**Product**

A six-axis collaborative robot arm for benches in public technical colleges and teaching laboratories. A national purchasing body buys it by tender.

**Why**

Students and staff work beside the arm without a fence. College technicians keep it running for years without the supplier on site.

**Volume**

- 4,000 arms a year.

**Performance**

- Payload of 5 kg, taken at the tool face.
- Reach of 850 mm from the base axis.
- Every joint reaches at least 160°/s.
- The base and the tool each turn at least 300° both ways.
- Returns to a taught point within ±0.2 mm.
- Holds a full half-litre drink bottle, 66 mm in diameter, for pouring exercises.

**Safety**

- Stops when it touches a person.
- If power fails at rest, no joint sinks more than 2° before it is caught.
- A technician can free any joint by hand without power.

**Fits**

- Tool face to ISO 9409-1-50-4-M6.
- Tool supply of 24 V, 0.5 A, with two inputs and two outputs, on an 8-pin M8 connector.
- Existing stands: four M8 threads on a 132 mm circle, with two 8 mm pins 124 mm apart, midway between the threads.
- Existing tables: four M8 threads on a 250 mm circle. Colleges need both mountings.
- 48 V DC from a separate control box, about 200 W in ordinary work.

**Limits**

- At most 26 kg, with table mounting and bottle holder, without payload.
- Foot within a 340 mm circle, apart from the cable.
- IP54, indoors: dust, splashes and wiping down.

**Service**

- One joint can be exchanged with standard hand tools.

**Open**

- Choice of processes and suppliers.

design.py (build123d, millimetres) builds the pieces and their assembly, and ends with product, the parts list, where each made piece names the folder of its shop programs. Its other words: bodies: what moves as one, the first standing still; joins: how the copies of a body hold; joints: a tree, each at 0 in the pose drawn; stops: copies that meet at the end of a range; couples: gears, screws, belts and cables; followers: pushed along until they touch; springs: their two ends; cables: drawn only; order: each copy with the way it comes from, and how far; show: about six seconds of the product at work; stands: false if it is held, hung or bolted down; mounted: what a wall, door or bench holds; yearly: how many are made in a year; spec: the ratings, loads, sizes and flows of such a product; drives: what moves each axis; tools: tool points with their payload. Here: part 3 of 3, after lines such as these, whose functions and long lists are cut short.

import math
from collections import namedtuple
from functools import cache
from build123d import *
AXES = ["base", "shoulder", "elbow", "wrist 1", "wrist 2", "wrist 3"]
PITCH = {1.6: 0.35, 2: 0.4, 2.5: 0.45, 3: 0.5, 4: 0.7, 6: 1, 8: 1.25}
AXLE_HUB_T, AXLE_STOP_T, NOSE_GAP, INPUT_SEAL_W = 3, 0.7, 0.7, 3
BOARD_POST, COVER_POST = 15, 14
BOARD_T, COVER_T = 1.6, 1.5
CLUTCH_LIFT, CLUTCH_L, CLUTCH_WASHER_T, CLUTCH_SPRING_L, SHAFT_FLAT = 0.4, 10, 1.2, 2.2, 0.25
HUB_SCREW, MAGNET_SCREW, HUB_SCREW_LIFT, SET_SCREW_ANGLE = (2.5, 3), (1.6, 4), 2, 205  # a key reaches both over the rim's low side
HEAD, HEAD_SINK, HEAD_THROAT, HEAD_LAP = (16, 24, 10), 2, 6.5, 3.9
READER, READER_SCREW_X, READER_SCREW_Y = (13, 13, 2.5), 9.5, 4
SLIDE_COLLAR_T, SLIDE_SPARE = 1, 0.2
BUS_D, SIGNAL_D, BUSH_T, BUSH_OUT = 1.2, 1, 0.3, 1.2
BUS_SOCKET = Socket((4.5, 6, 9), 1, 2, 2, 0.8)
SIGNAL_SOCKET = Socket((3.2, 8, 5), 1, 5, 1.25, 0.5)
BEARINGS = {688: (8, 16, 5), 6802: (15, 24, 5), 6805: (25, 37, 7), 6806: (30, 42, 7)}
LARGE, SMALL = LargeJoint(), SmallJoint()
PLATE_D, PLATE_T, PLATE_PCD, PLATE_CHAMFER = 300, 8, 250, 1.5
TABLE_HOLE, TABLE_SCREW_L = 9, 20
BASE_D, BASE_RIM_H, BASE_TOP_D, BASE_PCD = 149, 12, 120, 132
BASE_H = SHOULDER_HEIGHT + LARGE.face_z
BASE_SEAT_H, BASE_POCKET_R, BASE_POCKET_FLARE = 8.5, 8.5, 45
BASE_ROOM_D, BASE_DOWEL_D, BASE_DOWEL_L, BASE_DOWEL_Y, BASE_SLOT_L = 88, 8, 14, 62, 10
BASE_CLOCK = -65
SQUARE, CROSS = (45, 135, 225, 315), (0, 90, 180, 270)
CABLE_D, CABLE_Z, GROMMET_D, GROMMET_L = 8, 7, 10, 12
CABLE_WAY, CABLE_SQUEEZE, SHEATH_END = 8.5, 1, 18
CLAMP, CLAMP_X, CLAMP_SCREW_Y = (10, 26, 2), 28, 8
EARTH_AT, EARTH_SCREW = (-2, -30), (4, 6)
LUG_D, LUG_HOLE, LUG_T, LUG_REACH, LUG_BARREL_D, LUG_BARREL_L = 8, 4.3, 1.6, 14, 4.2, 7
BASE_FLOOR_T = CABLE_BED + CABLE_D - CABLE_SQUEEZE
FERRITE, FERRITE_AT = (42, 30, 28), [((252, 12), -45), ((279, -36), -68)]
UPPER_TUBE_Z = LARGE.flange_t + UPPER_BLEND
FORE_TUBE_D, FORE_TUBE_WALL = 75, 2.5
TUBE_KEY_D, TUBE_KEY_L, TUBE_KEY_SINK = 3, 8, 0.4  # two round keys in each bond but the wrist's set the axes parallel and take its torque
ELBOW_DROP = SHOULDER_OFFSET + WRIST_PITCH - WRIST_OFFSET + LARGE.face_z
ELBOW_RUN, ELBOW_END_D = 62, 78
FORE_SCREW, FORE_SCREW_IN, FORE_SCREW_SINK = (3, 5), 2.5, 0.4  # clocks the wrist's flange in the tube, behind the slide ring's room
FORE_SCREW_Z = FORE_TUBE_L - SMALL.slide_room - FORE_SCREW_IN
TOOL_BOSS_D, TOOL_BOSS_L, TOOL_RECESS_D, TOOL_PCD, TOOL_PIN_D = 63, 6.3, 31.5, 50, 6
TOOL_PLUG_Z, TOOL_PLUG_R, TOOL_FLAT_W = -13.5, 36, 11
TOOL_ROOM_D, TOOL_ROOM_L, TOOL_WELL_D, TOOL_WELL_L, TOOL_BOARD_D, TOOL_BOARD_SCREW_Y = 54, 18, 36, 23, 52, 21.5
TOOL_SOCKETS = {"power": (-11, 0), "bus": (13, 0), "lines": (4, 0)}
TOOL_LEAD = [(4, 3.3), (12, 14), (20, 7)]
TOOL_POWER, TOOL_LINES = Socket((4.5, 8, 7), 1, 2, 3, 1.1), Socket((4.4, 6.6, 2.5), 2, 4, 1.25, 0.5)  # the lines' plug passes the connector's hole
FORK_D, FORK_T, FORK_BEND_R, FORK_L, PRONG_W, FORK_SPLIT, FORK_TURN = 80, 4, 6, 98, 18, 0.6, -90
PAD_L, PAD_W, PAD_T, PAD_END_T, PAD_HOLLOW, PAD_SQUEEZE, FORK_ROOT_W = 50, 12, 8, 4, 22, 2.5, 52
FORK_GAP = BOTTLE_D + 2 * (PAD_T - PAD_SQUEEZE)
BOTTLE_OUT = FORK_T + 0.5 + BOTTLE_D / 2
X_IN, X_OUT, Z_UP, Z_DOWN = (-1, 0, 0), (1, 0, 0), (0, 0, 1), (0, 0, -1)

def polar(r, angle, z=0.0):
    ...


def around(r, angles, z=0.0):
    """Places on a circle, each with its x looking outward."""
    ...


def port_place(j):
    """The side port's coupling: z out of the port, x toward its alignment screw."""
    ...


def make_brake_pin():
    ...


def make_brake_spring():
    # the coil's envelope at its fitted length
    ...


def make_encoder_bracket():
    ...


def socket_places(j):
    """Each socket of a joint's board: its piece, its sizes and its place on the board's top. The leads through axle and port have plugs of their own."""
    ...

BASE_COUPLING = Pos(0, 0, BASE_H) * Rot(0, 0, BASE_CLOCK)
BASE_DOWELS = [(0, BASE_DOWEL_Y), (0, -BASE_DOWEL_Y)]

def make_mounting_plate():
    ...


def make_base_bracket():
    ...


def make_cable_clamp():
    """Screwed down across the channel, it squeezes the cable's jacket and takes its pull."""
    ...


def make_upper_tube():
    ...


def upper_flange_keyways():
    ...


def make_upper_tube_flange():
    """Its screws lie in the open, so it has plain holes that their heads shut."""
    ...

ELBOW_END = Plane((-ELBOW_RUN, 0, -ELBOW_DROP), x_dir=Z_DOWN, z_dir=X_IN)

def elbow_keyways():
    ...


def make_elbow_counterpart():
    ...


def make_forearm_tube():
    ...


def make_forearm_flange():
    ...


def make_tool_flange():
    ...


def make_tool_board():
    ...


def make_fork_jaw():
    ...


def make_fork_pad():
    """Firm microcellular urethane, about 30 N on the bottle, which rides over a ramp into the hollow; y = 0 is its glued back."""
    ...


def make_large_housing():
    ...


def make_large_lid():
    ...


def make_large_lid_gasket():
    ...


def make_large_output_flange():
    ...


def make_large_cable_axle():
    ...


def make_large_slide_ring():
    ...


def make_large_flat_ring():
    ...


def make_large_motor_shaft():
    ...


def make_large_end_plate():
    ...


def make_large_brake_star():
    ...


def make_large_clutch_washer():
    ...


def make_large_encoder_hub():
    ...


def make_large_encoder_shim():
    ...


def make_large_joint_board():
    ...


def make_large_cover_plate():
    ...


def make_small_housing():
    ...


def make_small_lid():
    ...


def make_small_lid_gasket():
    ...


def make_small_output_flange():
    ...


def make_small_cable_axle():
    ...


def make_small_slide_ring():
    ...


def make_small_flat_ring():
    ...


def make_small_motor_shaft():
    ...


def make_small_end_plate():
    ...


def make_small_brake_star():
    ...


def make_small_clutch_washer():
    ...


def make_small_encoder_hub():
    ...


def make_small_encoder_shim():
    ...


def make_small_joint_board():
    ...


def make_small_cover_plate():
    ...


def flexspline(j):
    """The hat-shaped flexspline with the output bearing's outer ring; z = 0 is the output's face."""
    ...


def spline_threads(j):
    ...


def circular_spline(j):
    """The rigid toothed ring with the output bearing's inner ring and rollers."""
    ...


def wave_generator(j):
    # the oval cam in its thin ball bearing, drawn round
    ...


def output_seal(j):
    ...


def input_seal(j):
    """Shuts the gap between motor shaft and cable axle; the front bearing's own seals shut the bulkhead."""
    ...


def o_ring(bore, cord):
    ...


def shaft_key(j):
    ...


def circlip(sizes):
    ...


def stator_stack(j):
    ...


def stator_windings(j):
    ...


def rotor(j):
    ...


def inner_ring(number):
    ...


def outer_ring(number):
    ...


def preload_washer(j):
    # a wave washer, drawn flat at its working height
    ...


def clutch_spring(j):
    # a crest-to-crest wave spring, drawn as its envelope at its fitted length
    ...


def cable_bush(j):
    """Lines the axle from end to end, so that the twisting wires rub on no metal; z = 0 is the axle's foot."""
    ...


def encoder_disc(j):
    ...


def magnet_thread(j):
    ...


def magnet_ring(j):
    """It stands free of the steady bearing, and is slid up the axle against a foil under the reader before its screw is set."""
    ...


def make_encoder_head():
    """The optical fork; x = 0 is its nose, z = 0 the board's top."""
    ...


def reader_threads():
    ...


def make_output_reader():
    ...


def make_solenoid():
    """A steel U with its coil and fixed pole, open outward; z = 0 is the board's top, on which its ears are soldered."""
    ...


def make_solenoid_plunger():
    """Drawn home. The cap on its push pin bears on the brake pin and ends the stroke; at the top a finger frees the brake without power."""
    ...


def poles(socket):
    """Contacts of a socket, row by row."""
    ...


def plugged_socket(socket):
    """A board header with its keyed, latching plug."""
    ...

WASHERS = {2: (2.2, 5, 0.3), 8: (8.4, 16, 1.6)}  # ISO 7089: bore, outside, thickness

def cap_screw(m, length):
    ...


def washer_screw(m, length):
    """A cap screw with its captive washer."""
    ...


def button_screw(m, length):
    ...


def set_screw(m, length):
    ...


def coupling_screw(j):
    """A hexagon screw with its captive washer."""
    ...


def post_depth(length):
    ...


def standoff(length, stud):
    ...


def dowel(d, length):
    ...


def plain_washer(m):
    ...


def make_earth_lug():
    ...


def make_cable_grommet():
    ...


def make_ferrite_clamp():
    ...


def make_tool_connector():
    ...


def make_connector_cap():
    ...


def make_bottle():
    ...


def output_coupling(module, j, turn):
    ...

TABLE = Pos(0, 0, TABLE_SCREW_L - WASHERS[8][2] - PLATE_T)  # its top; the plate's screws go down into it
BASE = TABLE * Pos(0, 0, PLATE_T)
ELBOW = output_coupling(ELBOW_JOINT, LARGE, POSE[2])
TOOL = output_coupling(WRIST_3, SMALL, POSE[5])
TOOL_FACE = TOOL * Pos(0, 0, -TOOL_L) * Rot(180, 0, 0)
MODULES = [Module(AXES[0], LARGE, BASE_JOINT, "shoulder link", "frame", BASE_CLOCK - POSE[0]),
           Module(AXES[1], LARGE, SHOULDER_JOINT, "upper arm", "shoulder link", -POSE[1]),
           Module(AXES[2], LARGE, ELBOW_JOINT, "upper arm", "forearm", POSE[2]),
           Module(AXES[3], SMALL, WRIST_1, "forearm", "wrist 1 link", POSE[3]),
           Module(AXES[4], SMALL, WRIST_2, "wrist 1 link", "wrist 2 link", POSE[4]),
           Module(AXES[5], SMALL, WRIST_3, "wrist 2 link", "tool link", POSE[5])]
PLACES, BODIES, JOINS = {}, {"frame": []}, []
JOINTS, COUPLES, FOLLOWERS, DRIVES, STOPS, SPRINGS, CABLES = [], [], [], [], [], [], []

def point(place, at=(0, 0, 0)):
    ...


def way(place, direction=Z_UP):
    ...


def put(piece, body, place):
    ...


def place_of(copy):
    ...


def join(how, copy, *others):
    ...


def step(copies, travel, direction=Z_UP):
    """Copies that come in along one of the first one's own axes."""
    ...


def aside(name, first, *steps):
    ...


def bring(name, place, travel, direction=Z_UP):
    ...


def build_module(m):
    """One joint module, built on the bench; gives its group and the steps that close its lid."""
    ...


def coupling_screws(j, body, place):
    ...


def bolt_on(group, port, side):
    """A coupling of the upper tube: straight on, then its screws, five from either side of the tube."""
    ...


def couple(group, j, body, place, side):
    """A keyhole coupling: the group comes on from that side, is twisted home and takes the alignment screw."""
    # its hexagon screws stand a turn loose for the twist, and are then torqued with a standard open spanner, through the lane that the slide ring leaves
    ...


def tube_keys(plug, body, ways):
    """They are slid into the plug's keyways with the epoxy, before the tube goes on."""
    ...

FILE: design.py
def build_arm():
    groups, lids = zip(*[build_module(m) for m in MODULES])
    ports = [m.place * port_place(m.size) for m in MODULES]
    for k in (3, 4, 5):  # the wrist's modules bring their port's screws with them
        groups[k]["steps"].append(coupling_screws(SMALL, MODULES[k].housed, ports[k]))
    mount = lambda k, body, place, side: [groups[k], *couple(groups[k]["group"], MODULES[k].size, body, place, side)]

    # plate and base
    plate, base = put("Mounting plate", "frame", TABLE), put("Base bracket", "frame", BASE)
    dowels = [join("press", put("Base dowel", "frame", TABLE * Pos(x, y, 0)), plate) for x, y in BASE_DOWELS]
    bolted = lambda screw, seats: [step([put("Washer M8", "frame", p) for p in seats], 30), step([put(screw, "frame", p * Pos(0, 0, WASHERS[8][2])) for p in seats], 40)]
    grommet = join("press", put("Cable grommet", "frame", BASE * Pos(BASE_D / 2, 0, CABLE_Z) * Rot(0, 90, 0)), base)
    clamp = put("Cable clamp", "frame", BASE * Pos(CLAMP_X, 0, BASE_FLOOR_T))
    lug = put("Earth lug", "frame", BASE * Pos(*EARTH_AT, BASE_FLOOR_T) * Rot(0, 0, 90))
    order = [{"put": [plate]}, *bolted("Table screw", [TABLE * p for p in around(PLATE_PCD / 2, CROSS, PLATE_T)]), step(dowels, 20), step(base, 30),
             *bolted("Cap screw M8x18", [BASE * p for p in around(BASE_PCD / 2, SQUARE, BASE_SEAT_H)]), step(grommet, 25), step(clamp, 25),
             step([put("Button screw M3x6", "frame", place_of(clamp) * Pos(0, side * CLAMP_SCREW_Y, CLAMP[2])) for side in (1, -1)], 25),
             step(lug, 25), step(put("Button screw M{}x{}".format(*EARTH_SCREW), "frame", place_of(lug) * Pos(0, 0, LUG_T)), 25),
             step([put("Ferrite clamp", "frame", TABLE * Pos(*at) * Rot(0, 0, turn)) for at, turn in FERRITE_AT], 40)]

    # base and shoulder joints, upper arm, elbow joint
    order.append(coupling_screws(LARGE, "frame", BASE * BASE_COUPLING))
    groups[0]["steps"] += [coupling_screws(LARGE, "shoulder link", ports[0]), *mount(1, "shoulder link", ports[0], 1)]  # on the bench, where no plate is in the spanner's way
    order += mount(0, "frame", BASE * BASE_COUPLING, 1)
    tube = put("Upper tube", "upper arm", ports[1] * Pos(0, 0, UPPER_TUBE_Z))
    ends = [join("glue", put("Upper tube flange", "upper arm", place), tube) for place in ports[1:3]]
    plugs = [aside(f"{axis} plug", end, tube_keys(end, "upper arm", upper_flange_keyways())) for axis, end in zip(AXES[1:], ends)]
    order += [aside("upper tube", tube, *plugs, *[bring(plug["group"], port, 35, Z_DOWN) for plug, port in zip(plugs, ports[1:])]), *bolt_on("upper tube", ports[1], 1),
              groups[2], *bolt_on(groups[2]["group"], ports[2], -1)]

    # forearm and wrist
    elbow, along = put("Elbow counterpart", "forearm", ELBOW), ELBOW * Location(ELBOW_END)
    end = put("Forearm flange", "forearm", ports[3])
    tube = join("glue", put("Forearm tube", "forearm", along), elbow, end)
    slide = put("Small slide ring", "forearm", ports[3] * Pos(0, 0, SMALL.flange_t))
    band = join("press", put("Small flat ring", "forearm", ports[3] * Pos(0, 0, SMALL.flange_t + SLIDE_COLLAR_T)), slide)  # stretched on
    grub = put("Set screw M3x5", "forearm", along * Pos(FORE_SCREW_SINK - FORE_TUBE_D / 2, 0, FORE_SCREW_Z) * Rot(0, -90, 0))
    order += [aside("forearm", elbow, tube_keys(elbow, "forearm", elbow_keyways()), step(tube, 35),
                    aside("forearm rings", slide, step(band, 15)), bring("forearm rings", ports[3], 20, Z_DOWN),
                    step(end, 45, Z_DOWN), step(grub, 15), coupling_screws(LARGE, "forearm", ELBOW)),
              *couple("forearm", LARGE, "forearm", ELBOW, -1)]
    for k in (3, 4, 5):
        order += mount(k, MODULES[k].housed, ports[k], -1)

    # tool flange
    hand, board_at = "tool link", TOOL * Pos(0, 0, -TOOL_ROOM_L)
    flange, board = put("Tool flange", hand, TOOL), put("Tool board", hand, board_at)
    names = {"power": "Tool power connector", "bus": "Bus connector", "lines": "Tool line connector"}
    sockets = [join("solder", put(names[use], hand, board_at * Pos(*at, BOARD_T)), board) for use, at in TOOL_SOCKETS.items()]
    plug_at = TOOL * Pos(TOOL_PLUG_R, 0, TOOL_PLUG_Z) * Rot(0, 90, 0)
    screws = [put("Button screw M3x6", hand, board_at * Pos(0, side * TOOL_BOARD_SCREW_Y, BOARD_T)) for side in (1, -1)]
    order += [aside("tool flange", flange, aside("tool board", board, step(sockets, 15)), bring("tool board", TOOL, 30), step(screws, 35),
                    step(put("Tool connector", hand, plug_at), 20), step(put("Connector cap", hand, plug_at), 15), coupling_screws(SMALL, hand, TOOL)),
              *couple("tool flange", SMALL, hand, TOOL, -1)]
    order += [s for steps in lids for s in steps]

    # bottle fork
    fork_at = TOOL_FACE * Rot(0, 0, FORK_TURN)
    jaws = [put("Fork jaw", hand, fork_at * Rot(0, 0, turn)) for turn in (0, 180)]
    pad_at = Location(Plane((-PAD_W / 2, FORK_GAP / 2, BOTTLE_OUT), x_dir=Z_UP, z_dir=X_OUT))
    pads = [join("glue", put("Fork pad", hand, place_of(jaw) * pad_at), jaw) for jaw in jaws]
    bottle = put("Bottle", hand, fork_at * Pos(0, 0, BOTTLE_OUT) * Rot(0, 90, 0))
    return order + [step(jaws, 20), step([put("Button screw M6x10", hand, TOOL_FACE * p) for p in around(TOOL_PCD / 2, SQUARE, FORK_T)], 115),
                    *[step(pad, 105, (1, 0, 0)) for pad in pads], step(bottle, 110, X_IN)]


ORDER = build_arm()


# ======== Wiring

def run(body, place, corners, d):
    """Points and headings along straight runs, joined by bends of three diameters' radius."""
    corners = [Vector(c) for c in corners]
    ways = [(b - a).normalized() for a, b in zip(corners, corners[1:])]
    marks = [(corners[0], ways[0])]
    for corner, before, after in zip(corners[1:], ways, ways[1:]):
        back = 3.05 * d * math.tan(math.radians(before.get_angle(after)) / 2)
        marks += [(corner - before * back, before), (corner + after * back, after)]
    marks.append((corners[-1], ways[-1]))
    marks = [m for k, m in enumerate(marks) if k == 0 or (m[0] - marks[k - 1][0]).dot(m[1]) > 0.2]
    return [[body, point(place, at), way(place, heading)] for at, heading in marks]


def backward(through):
    return [[body, at, [-v for v in heading]] for body, at, heading in through[::-1]]


def pole(j, use, k):
    _, socket, place = socket_places(j)[use]
    return Vector(point(place, (*poles(socket)[k], j.board_top + socket.size[2])))


def arch(start, end, d, top=0.0):
    """Up from one point, across, and down onto the other."""
    top = max(start[2], end[2], top) + 3.1 * d
    return [(start[0], start[1], top), (end[0], end[1], top), end]


def lanes(power_d):
    """Red 48 V, black return and the bus pair, side by side: diameter, place across the bundle, colour."""
    return [(power_d, BUS_D + power_d / 2, "red"), (power_d, BUS_D - power_d / 2, "black"),
            (BUS_D, BUS_D / 2 - power_d, "white"), (BUS_D, -BUS_D / 2 - power_d, "black")]


def through_axle(m, k, d, y, power="axle power"):
    """From the output's coupling up the hollow axle, where it twists, and over the cover plate to the board."""
    j = m.size
    end = tuple(pole(j, *[(power, 1), (power, 0), ("axle bus", 1), ("axle bus", 0)][k]))
    top = (0, y, j.cover_top)
    mouth = output_coupling(m.place, j, m.turn)
    return run(m.output, mouth, [(0, y, j.flange_t - j.web_t), (0, y, 10)], d) + run(m.housed, m.place, [(0, y, j.cover_top - 10), *arch(top, end, d)], d)


def through_port(m, k, d, y):
    """From the side port, up beside the stator sleeve and past the board's flat, to the board."""
    j = m.size
    end = tuple(pole(j, *[("port power", 1), ("port power", 0), ("port bus", 1), ("port bus", 0)][k]))
    rise = (j.wire_x, y, 0)
    return run(m.housed, m.place, [(j.port_x - 4, y, 0), rise, *arch(rise, end, d)], d)


def wire_up():
    cable = lambda d, colour, through: CABLES.append({"d": d, "finish": colour + " rubber", "through": through})
    base, shoulder, elbow, wrist_1, wrist_2, wrist_3 = MODULES
    height = PLATE_T + CABLE_Z
    beads = [mark for at, turn in FERRITE_AT for mark in run("frame", TABLE * Pos(*at, FERRITE[2] / 2) * Rot(0, 0, turn), [(-FERRITE[0] / 2, 0, 0), (FERRITE[0] / 2, 0, 0)], CABLE_D)]
    cable(CABLE_D, "#9a9a94", [*run("frame", TABLE, [(SHEATH_END, 0, height), (BASE_D / 2 + 10, 0, height)], CABLE_D),
                               ["frame", point(TABLE, (190, 36, height + 2)), [1, 0.12, 0]], *beads, ["frame", point(TABLE, (288, -125, CABLE_D / 2)), [-0.1, -1, 0]]])
    d, (x, y), z = LARGE.power_d, EARTH_AT, BASE_FLOOR_T + LUG_BARREL_D / 2
    cable(d, "#9acd32", run("frame", BASE, [(SHEATH_END, -d + 0.5, CABLE_Z + 1), (x + 4 * d, -d + 0.5, z), (x, -d + 0.5, z), (x, y + LUG_REACH, z)], d))
    for k, (d, y, colour) in enumerate(lanes(LARGE.power_d)):
        x0, y0, _ = polar(y, BASE_CLOCK + 90)
        feed = run("frame", BASE, [(SHEATH_END, y0, CABLE_Z), (x0, y0, CABLE_Z), (x0, y0, BASE_H - 4)], d)
        cable(d, colour, feed + through_axle(base, k, d, y))
        cable(d, colour, backward(through_port(base, k, d, y)) + through_axle(shoulder, k, d, -y))
        cable(d, colour, backward(through_port(shoulder, k, d, y)) + through_port(elbow, k, d, y))
    for k, (d, y, colour) in enumerate(lanes(SMALL.power_d)):
        bend = run("forearm", ELBOW, [(0, y, -10), (0, y, -ELBOW_DROP), (-ELBOW_RUN, y, -ELBOW_DROP)], 12)
        cable(d, colour, backward(through_axle(elbow, k, d, y, "wrist power")) + bend + through_port(wrist_1, k, d, y))
        for inner, outer in ((wrist_1, wrist_2), (wrist_2, wrist_3)):
            cable(d, colour, backward(through_axle(inner, k, d, -y)) + through_port(outer, k, d, y))
        use, socket, n = [("power", TOOL_POWER, 1), ("power", TOOL_POWER, 0), ("bus", BUS_SOCKET, 1), ("bus", BUS_SOCKET, 0)][k]
        x, z = TOOL_SOCKETS[use][0], BOARD_T - TOOL_ROOM_L + TOOL_POWER.size[2] - 2
        end = (x - math.copysign(socket.size[0] / 2 - 0.5, x), poles(socket)[n][1], z)
        cable(d, colour, backward(through_axle(wrist_3, k, d, y)) + run("tool link", TOOL, [(0, y, -3), (0, y, z), end], d))
    z = BOARD_T - TOOL_ROOM_L + 1.5
    cable(1.5, "grey", [["tool link", point(TOOL, at), way(TOOL, heading)] for at, heading in (
        ((*TOOL_LEAD[0], z), (0, 1, 0)), ((*TOOL_LEAD[1], z + 1.5), (1, 0, 0.1)), ((*TOOL_LEAD[2], TOOL_PLUG_Z), (0, -1, 0)), ((TOOL_PLUG_R - 8, 0, TOOL_PLUG_Z), (1, 0, 0)))])
    for m in MODULES:
        j = m.size
        for k, colour in enumerate(("yellow", "green", "blue")):
            y = j.phase_y + (k - 1) * j.phase_d
            start, rise = (math.sqrt((j.stator_r - j.winding_rim) ** 2 - y * y), y, j.lead_z), (j.wire_x, y, j.lead_z)
            cable(j.phase_d, colour, run(m.housed, m.place, [start, rise, *arch(rise, tuple(pole(j, "motor", k)), j.phase_d)], j.phase_d))
        starts = {"head": Rot(0, 0, j.head_angle) * Pos(j.head_r + 6, HEAD[1] / 4, j.board_top + HEAD[2] - 1.2),
                  "reader": Rot(0, 0, j.reader_angle) * Pos(j.reader_r + READER[0], 0, j.cover_z - READER[2] / 2)}
        for use, start in starts.items():
            end = pole(j, use, 2)
            cable(SIGNAL_D, "grey", run(m.housed, m.place, [start.position, (end.X, end.Y, start.position.Z), end], SIGNAL_D))


wire_up()


# ======== Parts list

def made(name, material, finish, **more):
    return name, {"folder": name.lower().replace(" ", "_"), "material": material, "finish": finish, **more}


def bought(name, what, material, finish, grams, **more):
    return name, {"bought": what, "material": material, "finish": finish, "grams": grams, **more}


def thread(male, m, start, end, pitch=None):
    return {"male": male, "d": m, "pitch": pitch or PITCH[m], "from": list(start), "to": list(end)}


def nuts(holes):
    return [thread(False, h.d, h.at, Vector(h.at) + Vector(h.along) * h.depth) for h in holes]


GREY, BLUE, BRIGHT, WROUGHT = "#63615f paint", "#8cb6d6 plastic", "aluminium", "aluminium 6061-T6"

def joint_pieces(j):
    n, pick = j.name + " ", lambda large, small: large if j is LARGE else small
    gear = "strain wave reducer, hat unit {}, 100 to 1, {} N m average, {} N m peak, with crossed roller bearing".format(*pick((25, 108, 157), (14, 11, 28)))
    motor = pick("frameless torque motor 85 x 23, bore 51, 2.4 N m, wound for 3100 rpm at 48 V", "frameless torque motor 50 x 14, bore 26, 0.42 N m, wound for 3100 rpm at 48 V")
    clip = "shaft circlip DIN 471 {0} x {2}, groove {1} x {3}".format
    wave_d = BEARINGS[j.rear][1] - 0.8
    return [made(n + "housing", "aluminium A380", GREY, inside=BRIGHT), made(n + "lid", "PC-ABS", BLUE), made(n + "lid gasket", "foam", "black rubber"),
            made(n + "output flange", "aluminium 7075-T6", BRIGHT), made(n + "cable axle", "stainless steel 304", "steel"),
            made(n + "slide ring", "PTFE", "light grey plastic"), made(n + "flat ring", "rubber NBR", "black rubber"),
            made(n + "motor shaft", "steel C45", "steel"), made(n + "end plate", "aluminium A380", BRIGHT), made(n + "brake star", "spring steel", "blackened steel"),
            made(n + "clutch washer", "phosphor bronze", "bronze"),
            made(n + "encoder hub", WROUGHT, BRIGHT), made(n + "encoder shim", "aluminium 5052-H32", BRIGHT),
            made(n + "joint board", "FR4", "green plastic"), made(n + "cover plate", "aluminium 5052-H32", BRIGHT),
            bought(n + "flexspline", gear, "alloy steel", "grey steel", pick(625, 255)),
            bought(n + "circular spline", gear, "bearing steel", "bright steel", pick(585, 150), threads=nuts(spline_threads(j))),
            bought(n + "wave generator", gear, "alloy steel", "bright steel", pick(230, 45)),
            bought(n + "output seal", f"rotary lip seal {j.spline_d} x {j.seal[0]} x {j.seal[1]}, NBR", "rubber NBR", "black rubber", pick(4, 1.5)),
            bought(n + "input seal", f"rotary lip seal {j.axle_d} x {j.input_seal_d} x {INPUT_SEAL_W}, NBR", "rubber NBR", "black rubber", pick(1, 0.4)),
            *[(f"{n}{face} O-ring", {"bought": "ORING {}x{}".format(*ring), "material": "rubber NBR"}) for face, ring in (("hat", j.hat_o_ring), ("spline", j.spline_o_ring))],
            bought(n + "shaft key", f"parallel key DIN6885 A {j.key[0]} x {j.key[0]} x {j.key[1]}, steel C45", "steel C45", "steel", pick(1.1, 0.24)),
            bought(n + "circlip", clip(j.cam_bore, *j.circlip), "spring steel", "blackened steel", pick(2.9, 0.8), flexible=True),
            bought(n + "clutch circlip", clip(j.clutch_seat, *j.clutch_clip), "spring steel", "blackened steel", pick(1.5, 0.6), flexible=True),
            bought(n + "stator stack", motor, "laminated silicon steel", "steel", pick(291, 69)),
            bought(n + "stator windings", motor, "copper, potted", "copper", pick(170, 43)),
            bought(n + "rotor", motor, "steel ring with neodymium magnets", "nickel", pick(191, 49)),
            bought(n + "preload wave washer", f"wave spring washer for bearing {j.rear}, {wave_d:g} x {wave_d - 3.4:g} x {pick(0.5, 0.4)}, {pick(150, 60)} N", "spring steel", "steel", pick(0.7, 0.35), flexible=True),
            bought(n + "clutch spring", f"crest-to-crest wave spring {j.clutch_d - 0.5:g} x {j.clutch_seat + 0.5:g}, free length {j.clutch_free}, {j.clutch_newtons} N at {CLUTCH_SPRING_L}",
                   "spring steel", "steel", pick(3.6, 0.8)),
            bought(n + "cable bush", f"insulating bush of PTFE sleeving, {j.axle_d - 2 * j.axle_wall:g} x {BUSH_T}", "PTFE", "black plastic", pick(3, 1.1)),
            bought(n + "encoder disc", f"optical code wheel {j.disc_d}, 1000 lines", "stainless steel", "steel", pick(6, 3.5)),
            bought(n + "encoder head", f"optical encoder read head for a {j.disc_d} mm wheel of 1000 lines, 3 channels, 3.3 V", "PBT", "#4a3a32 plastic", 4),
            bought(n + "output encoder ring", f"magnetic absolute encoder ring {j.magnet_d}, bore {j.axle_d}", "steel", "blackened steel", pick(7, 4), threads=nuts(magnet_thread(j))),
            bought(n + "power connector", pick("board header, spade tabs 6.3 mm (48 V) and 4.8 mm (return) with insulated lugs, 25 A", "board header with keyed plug, 2 poles, 3 mm, 8.5 A"),
                   "PA66", pick("red plastic", "white plastic"), pick(2.8, 1)),
            bought(n + "motor connector", f"board header with keyed plug, 3 poles, {j.motor.pitch} mm, {pick(24, 8.5)} A", "PA66", "#e8e2c8 plastic", pick(4, 1.5)),
            bought(n + "coupling screw", f"hexagon screw with captive washer M{j.screw}x{j.coupling_screw_l}, ISO 10644, A2-80", "stainless steel 304", "steel", pick(2.2, 0.9),
                   threads=[thread(True, j.screw, (0, 0, 0), (0, 0, j.washer[1] - j.coupling_screw_l))])]


# All of the arm's screws and standoffs but the lids' are set with medium threadlocker
CAP_SCREWS = [(2, 4), (3, 8), (4, 12), (4, 30), (8, 18)]
BUTTON_SCREWS = [(3, 6), (3, 10), (3, 12), (3, 22), EARTH_SCREW, (6, 10)]
STUDS = {6: 6, 10: 6, COVER_POST: 6, BOARD_POST: 10}
TABLE_SCREWS = [f"Table screw-{k + 1}" for k in range(len(CROSS))]
BRAKE_SOLENOID = "push solenoid 12 V, 0.75 W continuous and 3 W to pull in, frame 20 x 12 x 11, cone pole, stroke 2.5, 0.6 N out and 4 N home, solder lugs"
PIECES = dict([
    *joint_pieces(LARGE), *joint_pieces(SMALL),
    made("Mounting plate", "structural steel S355", "zinc steel"), made("Base bracket", WROUGHT, "#8e8d8a paint"),
    made("Upper tube", "aluminium 6063-T6", BRIGHT), made("Upper tube flange", WROUGHT, BRIGHT), made("Elbow counterpart", "aluminium A356", GREY, inside=BRIGHT),
    made("Forearm tube", "aluminium 6063-T6", BRIGHT), made("Forearm flange", WROUGHT, BRIGHT), made("Tool flange", WROUGHT, BRIGHT),
    made("Tool board", "FR4", "green plastic"), made("Brake pin", "alloy steel 42CrMo4", "steel"), made("Brake spring", "spring steel", "steel"),
    made("Encoder bracket", "aluminium 5052-H32", BRIGHT), made("Fork jaw", "structural steel S355", "black paint"), made("Fork pad", "foam", "black rubber"),
    made("Cable clamp", "stainless steel 304", "steel"),
    *[(f"Bearing 688 {ring} ring", {"bought": "BEARING 688"}) for ring in ("inner", "outer")],
    *[bought(f"Bearing {number} {ring} ring", "thin section bearing {} x {} x {}, radial, {} kN, clearance C3, sealed on both sides (2RS)".format(*BEARINGS[number], rating), "bearing steel", "steel", grams)
      for number, rating, masses in ((6802, 2.1, (2.7, 4.3)), (6805, 2.6, (8.5, 13.5)), (6806, 2.9, (10, 16))) for ring, grams in zip(("inner", "outer"), masses)],
    *[bought(f"Encoder screw M2x{length}", f"socket cap screw with captive washer M2x{length}, ISO 10644, A2-70", "stainless steel 304", "steel", grams,
             threads=[thread(True, 2, (0, 0, 0), (0, 0, WASHERS[2][2] - length))]) for length, grams in ((4, 0.25), (8, 0.35))],
    *[(f"Cap screw M{m}x{length}", {"bought": f"ISO4762 M{m}x{length}"}) for m, length in CAP_SCREWS],
    *[(f"Button screw M{m}x{length}", {"bought": f"ISO7380 M{m}x{length}", "finish": "steel"}) for m, length in BUTTON_SCREWS],
    ("Lid screw", {"bought": "ISO7380 M3x6", "finish": "steel"}),
    ("Tube screw", {"bought": "ISO4762 M4x10", "finish": "steel"}),
    ("Table screw", {"bought": f"ISO7380 M8x{TABLE_SCREW_L}", "finish": "steel"}), ("Washer M8", {"bought": "ISO7089 M8"}),
    *[(f"Set screw M{m}x{length}", {"bought": f"ISO4026 M{m}x{length}"}) for m, length in (HUB_SCREW, MAGNET_SCREW, FORE_SCREW)],
    ("Base dowel", {"bought": f"ISO2338 {BASE_DOWEL_D}x{BASE_DOWEL_L}"}),
    ("Tube key", {"bought": f"ISO2338 {TUBE_KEY_D}x{TUBE_KEY_L}"}),
    bought("Earth lug", "bare ring terminal 2.5 mm2, M4", "copper, tinned", "tin", 1.2),
    *[bought(f"Standoff {length}", f"male-female hexagon standoff M3 x {length} + {stud}, 5.5 across flats, brass", "brass", "nickel", round(0.22 * length + 0.05 * stud - 0.3, 1),
             threads=[thread(True, 3, (0, 0, 0), (0, 0, -stud)), thread(False, 3, (0, 0, length), (0, 0, length - post_depth(length)))]) for length, stud in STUDS.items()],
    bought("Brake solenoid", BRAKE_SOLENOID, "zinc steel", "zinc steel", 10.5), bought("Solenoid plunger", BRAKE_SOLENOID, "nickel-plated steel", "steel", 1.6),
    bought("Output encoder reader", "magnetic absolute encoder reader, 18 bit, 3.3 V", "FR4", "#1d5c34 plastic", 1.5, threads=nuts(reader_threads())),
    bought("Bus connector", "board header with keyed plug, 2 poles, 2 mm, 2 A", "PA66", "black plastic", 0.35),
    bought("Encoder connector", "board header with keyed plug, 5 poles, 1.25 mm, 1 A", "PA66", "white plastic", 0.2),
    bought("Tool power connector", "angled board header with keyed plug, 2 poles, 3 mm, 8.5 A", "PA66", "white plastic", 1),
    bought("Tool line connector", "board header with keyed plug, 2 x 4 poles, 1.25 mm, 1 A", "PA66", "white plastic", 0.3),
    bought("Tool connector", "circular connector M8, 8 pins, panel, front mount, 30 V, 1.5 A", "brass", "nickel", 5,
           threads=[thread(True, 8, (0, 0, 0), (0, 0, -8), 1), thread(True, 8, (0, 0, 2), (0, 0, 9), 1)]),
    bought("Connector cap", "screw cap for M8 connector", "aluminium", BRIGHT, 1, threads=[thread(False, 8, (0, 0, 3), (0, 0, 9), 1)]),
    bought("Cable grommet", "rubber sleeve grommet for a 10 mm hole, 8 mm cable", "rubber NBR", "black rubber", 1),
    bought("Ferrite clamp", "clip-on cable ferrite in a case, for 8 mm cable", "ferrite", "#a8a8a4 plastic", 60),
    bought("Bottle", "drink bottle 0.5 l, empty", "PET", "black plastic", 25, prop=True),
])


def copies(name, piece):
    return [place * piece for place in PLACES[name]]


if __name__ == "__main__":
    assembly = Compound(children=[
        *copies("Mounting plate", make_mounting_plate()),  # Mounting plate
        *copies("Base bracket", make_base_bracket()),  # Base bracket
        *copies("Upper tube", make_upper_tube()),  # Upper tube
        *copies("Upper tube flange", make_upper_tube_flange()),  # Upper tube flange
        *copies("Elbow counterpart", make_elbow_counterpart()),  # Elbow counterpart
        *copies("Forearm tube", make_forearm_tube()),  # Forearm tube
        *copies("Forearm flange", make_forearm_flange()),  # Forearm flange
        *copies("Tool flange", make_tool_flange()),  # Tool flange
        *copies("Tool board", make_tool_board()),  # Tool board
        *copies("Fork jaw", make_fork_jaw()),  # Fork jaw
        *copies("Fork pad", make_fork_pad()),  # Fork pad
        *copies("Brake pin", make_brake_pin()),  # Brake pin
        *copies("Brake spring", make_brake_spring()),  # Brake spring
        *copies("Encoder bracket", make_encoder_bracket()),  # Encoder bracket
        *copies("Cable clamp", make_cable_clamp()),  # Cable clamp
        *copies("Large housing", make_large_housing()),  # Large housing
        *copies("Large lid", make_large_lid()),  # Large lid
        *copies("Large lid gasket", make_large_lid_gasket()),  # Large lid gasket
        *copies("Large output flange", make_large_output_flange()),  # Large output flange
        *copies("Large cable axle", make_large_cable_axle()),  # Large cable axle
        *copies("Large slide ring", make_large_slide_ring()),  # Large slide ring
        *copies("Large flat ring", make_large_flat_ring()),  # Large flat ring
        *copies("Large motor shaft", make_large_motor_shaft()),  # Large motor shaft
        *copies("Large end plate", make_large_end_plate()),  # Large end plate
        *copies("Large brake star", make_large_brake_star()),  # Large brake star
        *copies("Large clutch washer", make_large_clutch_washer()),  # Large clutch washer
        *copies("Large encoder hub", make_large_encoder_hub()),  # Large encoder hub
        *copies("Large encoder shim", make_large_encoder_shim()),  # Large encoder shim
        *copies("Large joint board", make_large_joint_board()),  # Large joint board
        *copies("Large cover plate", make_large_cover_plate()),  # Large cover plate
        *copies("Large flexspline", flexspline(LARGE)),  # Large flexspline
        *copies("Large circular spline", circular_spline(LARGE)),  # Large circular spline
        *copies("Large wave generator", wave_generator(LARGE)),  # Large wave generator
        *copies("Large output seal", output_seal(LARGE)),  # Large output seal
        *copies("Large input seal", input_seal(LARGE)),  # Large input seal
        *copies("Large hat O-ring", o_ring(*LARGE.hat_o_ring)),  # Large hat O-ring
        *copies("Large spline O-ring", o_ring(*LARGE.spline_o_ring)),  # Large spline O-ring
        *copies("Large shaft key", shaft_key(LARGE)),  # Large shaft key
        *copies("Large circlip", circlip(LARGE.circlip)),  # Large circlip
        *copies("Large clutch circlip", circlip(LARGE.clutch_clip)),  # Large clutch circlip
        *copies("Large stator stack", stator_stack(LARGE)),  # Large stator stack
        *copies("Large stator windings", stator_windings(LARGE)),  # Large stator windings
        *copies("Large rotor", rotor(LARGE)),  # Large rotor
        *copies("Large preload wave washer", preload_washer(LARGE)),  # Large preload wave washer
        *copies("Large clutch spring", clutch_spring(LARGE)),  # Large clutch spring
        *copies("Large cable bush", cable_bush(LARGE)),  # Large cable bush
        *copies("Large encoder disc", encoder_disc(LARGE)),  # Large encoder disc
        *copies("Large encoder head", make_encoder_head()),  # Large encoder head
        *copies("Large output encoder ring", magnet_ring(LARGE)),  # Large output encoder ring
        *copies("Large coupling screw", coupling_screw(LARGE)),  # Large coupling screw
        *copies("Large power connector", plugged_socket(LARGE.power)),  # Large power connector
        *copies("Large motor connector", plugged_socket(LARGE.motor)),  # Large motor connector
        *copies("Small housing", make_small_housing()),  # Small housing
        *copies("Small lid", make_small_lid()),  # Small lid
        *copies("Small lid gasket", make_small_lid_gasket()),  # Small lid gasket
        *copies("Small output flange", make_small_output_flange()),  # Small output flange
        *copies("Small cable axle", make_small_cable_axle()),  # Small cable axle
        *copies("Small slide ring", make_small_slide_ring()),  # Small slide ring
        *copies("Small flat ring", make_small_flat_ring()),  # Small flat ring
        *copies("Small motor shaft", make_small_motor_shaft()),  # Small motor shaft
        *copies("Small end plate", make_small_end_plate()),  # Small end plate
        *copies("Small brake star", make_small_brake_star()),  # Small brake star
        *copies("Small clutch washer", make_small_clutch_washer()),  # Small clutch washer
        *copies("Small encoder hub", make_small_encoder_hub()),  # Small encoder hub
        *copies("Small encoder shim", make_small_encoder_shim()),  # Small encoder shim
        *copies("Small joint board", make_small_joint_board()),  # Small joint board
        *copies("Small cover plate", make_small_cover_plate()),  # Small cover plate
        *copies("Small flexspline", flexspline(SMALL)),  # Small flexspline
        *copies("Small circular spline", circular_spline(SMALL)),  # Small circular spline
        *copies("Small wave generator", wave_generator(SMALL)),  # Small wave generator
        *copies("Small output seal", output_seal(SMALL)),  # Small output seal
        *copies("Small input seal", input_seal(SMALL)),  # Small input seal
        *copies("Small hat O-ring", o_ring(*SMALL.hat_o_ring)),  # Small hat O-ring
        *copies("Small spline O-ring", o_ring(*SMALL.spline_o_ring)),  # Small spline O-ring
        *copies("Small shaft key", shaft_key(SMALL)),  # Small shaft key
        *copies("Small circlip", circlip(SMALL.circlip)),  # Small circlip
        *copies("Small clutch circlip", circlip(SMALL.clutch_clip)),  # Small clutch circlip
        *copies("Small stator stack", stator_stack(SMALL)),  # Small stator stack
        *copies("Small stator windings", stator_windings(SMALL)),  # Small stator windings
        *copies("Small rotor", rotor(SMALL)),  # Small rotor
        *copies("Small preload wave washer", preload_washer(SMALL)),  # Small preload wave washer
        *copies("Small clutch spring", clutch_spring(SMALL)),  # Small clutch spring
        *copies("Small cable bush", cable_bush(SMALL)),  # Small cable bush
        *copies("Small encoder disc", encoder_disc(SMALL)),  # Small encoder disc
        *copies("Small encoder head", make_encoder_head()),  # Small encoder head
        *copies("Small output encoder ring", magnet_ring(SMALL)),  # Small output encoder ring
        *copies("Small coupling screw", coupling_screw(SMALL)),  # Small coupling screw
        *copies("Small power connector", plugged_socket(SMALL.power)),  # Small power connector
        *copies("Small motor connector", plugged_socket(SMALL.motor)),  # Small motor connector
        *copies("Bearing 688 inner ring", inner_ring(688)),  # Bearing 688 inner ring
        *copies("Bearing 688 outer ring", outer_ring(688)),  # Bearing 688 outer ring
        *copies("Bearing 6802 inner ring", inner_ring(6802)),  # Bearing 6802 inner ring
        *copies("Bearing 6802 outer ring", outer_ring(6802)),  # Bearing 6802 outer ring
        *copies("Bearing 6805 inner ring", inner_ring(6805)),  # Bearing 6805 inner ring
        *copies("Bearing 6805 outer ring", outer_ring(6805)),  # Bearing 6805 outer ring
        *copies("Bearing 6806 inner ring", inner_ring(6806)),  # Bearing 6806 inner ring
        *copies("Bearing 6806 outer ring", outer_ring(6806)),  # Bearing 6806 outer ring
        *copies("Cap screw M2x4", cap_screw(2, 4)),  # Cap screw M2x4
        *copies("Encoder screw M2x4", washer_screw(2, 4)),  # Encoder screw M2x4
        *copies("Encoder screw M2x8", washer_screw(2, 8)),  # Encoder screw M2x8
        *copies("Cap screw M3x8", cap_screw(3, 8)),  # Cap screw M3x8
        *copies("Cap screw M4x12", cap_screw(4, 12)),  # Cap screw M4x12
        *copies("Cap screw M4x30", cap_screw(4, 30)),  # Cap screw M4x30
        *copies("Cap screw M8x18", cap_screw(8, 18)),  # Cap screw M8x18
        *copies("Button screw M3x6", button_screw(3, 6)),  # Button screw M3x6
        *copies("Button screw M3x10", button_screw(3, 10)),  # Button screw M3x10
        *copies("Button screw M3x12", button_screw(3, 12)),  # Button screw M3x12
        *copies("Button screw M3x22", button_screw(3, 22)),  # Button screw M3x22
        *copies("Button screw M4x6", button_screw(*EARTH_SCREW)),  # Button screw M4x6
        *copies("Button screw M6x10", button_screw(6, 10)),  # Button screw M6x10
        *copies("Standoff 6", standoff(6, STUDS[6])),  # Standoff 6
        *copies("Standoff 10", standoff(10, STUDS[10])),  # Standoff 10
        *copies("Standoff 14", standoff(14, STUDS[14])),  # Standoff 14
        *copies("Standoff 15", standoff(15, STUDS[15])),  # Standoff 15
        *copies("Tube screw", cap_screw(4, 10)),  # Tube screw
        *copies("Set screw M3x5", set_screw(*FORE_SCREW)),  # Set screw M3x5
        *copies("Lid screw", button_screw(3, 6)),  # Lid screw
        *copies("Table screw", button_screw(8, TABLE_SCREW_L)),  # Table screw
        *copies("Washer M8", plain_washer(8)),  # Washer M8
        *copies("Base dowel", dowel(BASE_DOWEL_D, BASE_DOWEL_L)),  # Base dowel
        *copies("Tube key", dowel(TUBE_KEY_D, TUBE_KEY_L)),  # Tube key
        *copies("Earth lug", make_earth_lug()),  # Earth lug
        *copies("Set screw M2.5x3", set_screw(*HUB_SCREW)),  # Set screw M2.5x3
        *copies("Set screw M1.6x4", set_screw(*MAGNET_SCREW)),  # Set screw M1.6x4
        *copies("Brake solenoid", make_solenoid()),  # Brake solenoid
        *copies("Solenoid plunger", make_solenoid_plunger()),  # Solenoid plunger
        *copies("Output encoder reader", make_output_reader()),  # Output encoder reader
        *copies("Bus connector", plugged_socket(BUS_SOCKET)),  # Bus connector
        *copies("Encoder connector", plugged_socket(SIGNAL_SOCKET)),  # Encoder connector
        *copies("Tool power connector", plugged_socket(TOOL_POWER)),  # Tool power connector
        *copies("Tool line connector", plugged_socket(TOOL_LINES)),  # Tool line connector
        *copies("Tool connector", make_tool_connector()),  # Tool connector
        *copies("Connector cap", make_connector_cap()),  # Connector cap
        *copies("Cable grommet", make_cable_grommet()),  # Cable grommet
        *copies("Ferrite clamp", make_ferrite_clamp()),  # Ferrite clamp
        *copies("Bottle", make_bottle()),  # Bottle
    ])

# Supply, from the control box, which is left out: 48 V DC, 12.5 A (25 A peak), an RS-485 pair and an earth core, in the grey base cable.
#   The 48 V is fused in the box. Its two-channel emergency stop brakes the arm with the motors, and within 0.5 s cuts the 48 V,
#   so that every drive dies and every brake pin rises; only a power failure or a fault lets a pin catch its star at speed.
# Earth: the green and yellow core ends under a screw of its own in the base; beyond it the links touch through couplings, bearings and tube keys.
# 48 V and bus: red, black, white and black wires from board to board; 2.5 mm2 as far as the elbow, and 0.75 mm2 in PTFE beyond,
#   from the elbow board's wrist outlet, behind a slow 6.3 A fuse (the wrist and the tool draw 3 A at their rated torque and full speed).
#   Each lead has its own plugs at both ends. A module's lead is threaded through its axle and pinned on the bench, and its plugs pass the next port.
#   The bus pair is twisted, each wire has a loop of slack under the lid, and the base cable is 6 m long
# On each joint's board: 12 V, 0.6 A from a step-down converter; 3.3 V, 0.08 A for logic and encoders.
#   A second processor checks two phase currents and the motor's speed against what the bus says, and switches the 12 V to the gate drivers and the brake.
#   In work without a fence it also stops the joint above its share of the speed cap on tool and elbow, 0.25 m/s, which the control box sends.
# Motor: three MOSFET half bridges, yellow, green and blue leads to the motor connector; 20 A peak (large), 4.5 A peak (small).
# Brake solenoid: soldered to the board, on a low-side switch with a freewheel diode; 48 ohms.
#   It pulls in with 3 W for 0.1 s (0.6 N against the spring's 0.24 N), and is then held at 50 % duty, 0.75 W (1 N or more against 0.38 N).
# Motor encoder and output encoder: a flat grey five-core lead each, to the controller's timer and serial inputs.
#   The motor encoder gives the joint's position; the output encoder only tells which of the motor's turns it is in, and checks it.
# Tool board: 24 V, 0.6 A from its own converter, two outputs, two inputs and two analogue inputs, by one lead to the M8 connector.
product = {
    "name": "Six-axis collaborative robot arm, 5 kg",
    "yearly": 4000,
    "pieces": PIECES,
    "bodies": BODIES,
    "joins": JOINS,
    "joints": JOINTS,
    "couples": COUPLES,
    "followers": FOLLOWERS,
    "stops": STOPS,
    "springs": SPRINGS,
    "drives": DRIVES,
    "tools": [{"on": "Tool flange-1", "at": point(TOOL_FACE), "payload_kg": 5}],
    "cables": CABLES,
    "order": ORDER,  # the wires are threaded before each clamp and coupling closes, and plugged in before the lids go on
    "stands": False,
    "mounted": ["Mounting plate-1", *TABLE_SCREWS],
    # the arm's 18.4 kg, with 4.4 kg of plate and 0.5 kg of fork, bottle, ferrites and bolts
    "spec": {"grams": 23300, "volts": 48, "watts": 200, "ip": 54, "mates": [["Tool flange-1", f"PCD {TOOL_PCD}"], ["Base bracket-1", f"PCD {BASE_PCD}"]]},
    "show": [{"move": {"shoulder": -25, "elbow": 15, "wrist 1": -25, "wrist 2": -27}, "seconds": 1},
             {"move": {"base": -180, "shoulder": 5, "elbow": 25, "wrist 1": -15}, "seconds": 1.5},
             {"move": {"wrist 3": 120}, "seconds": 1},
             {"move": {"wrist 3": 0, "shoulder": -25, "elbow": 15, "wrist 1": 5}, "seconds": 1},
             {"move": {"base": -360, "shoulder": 0, "elbow": 0, "wrist 1": 0, "wrist 2": 0}, "seconds": 1.5}],
}
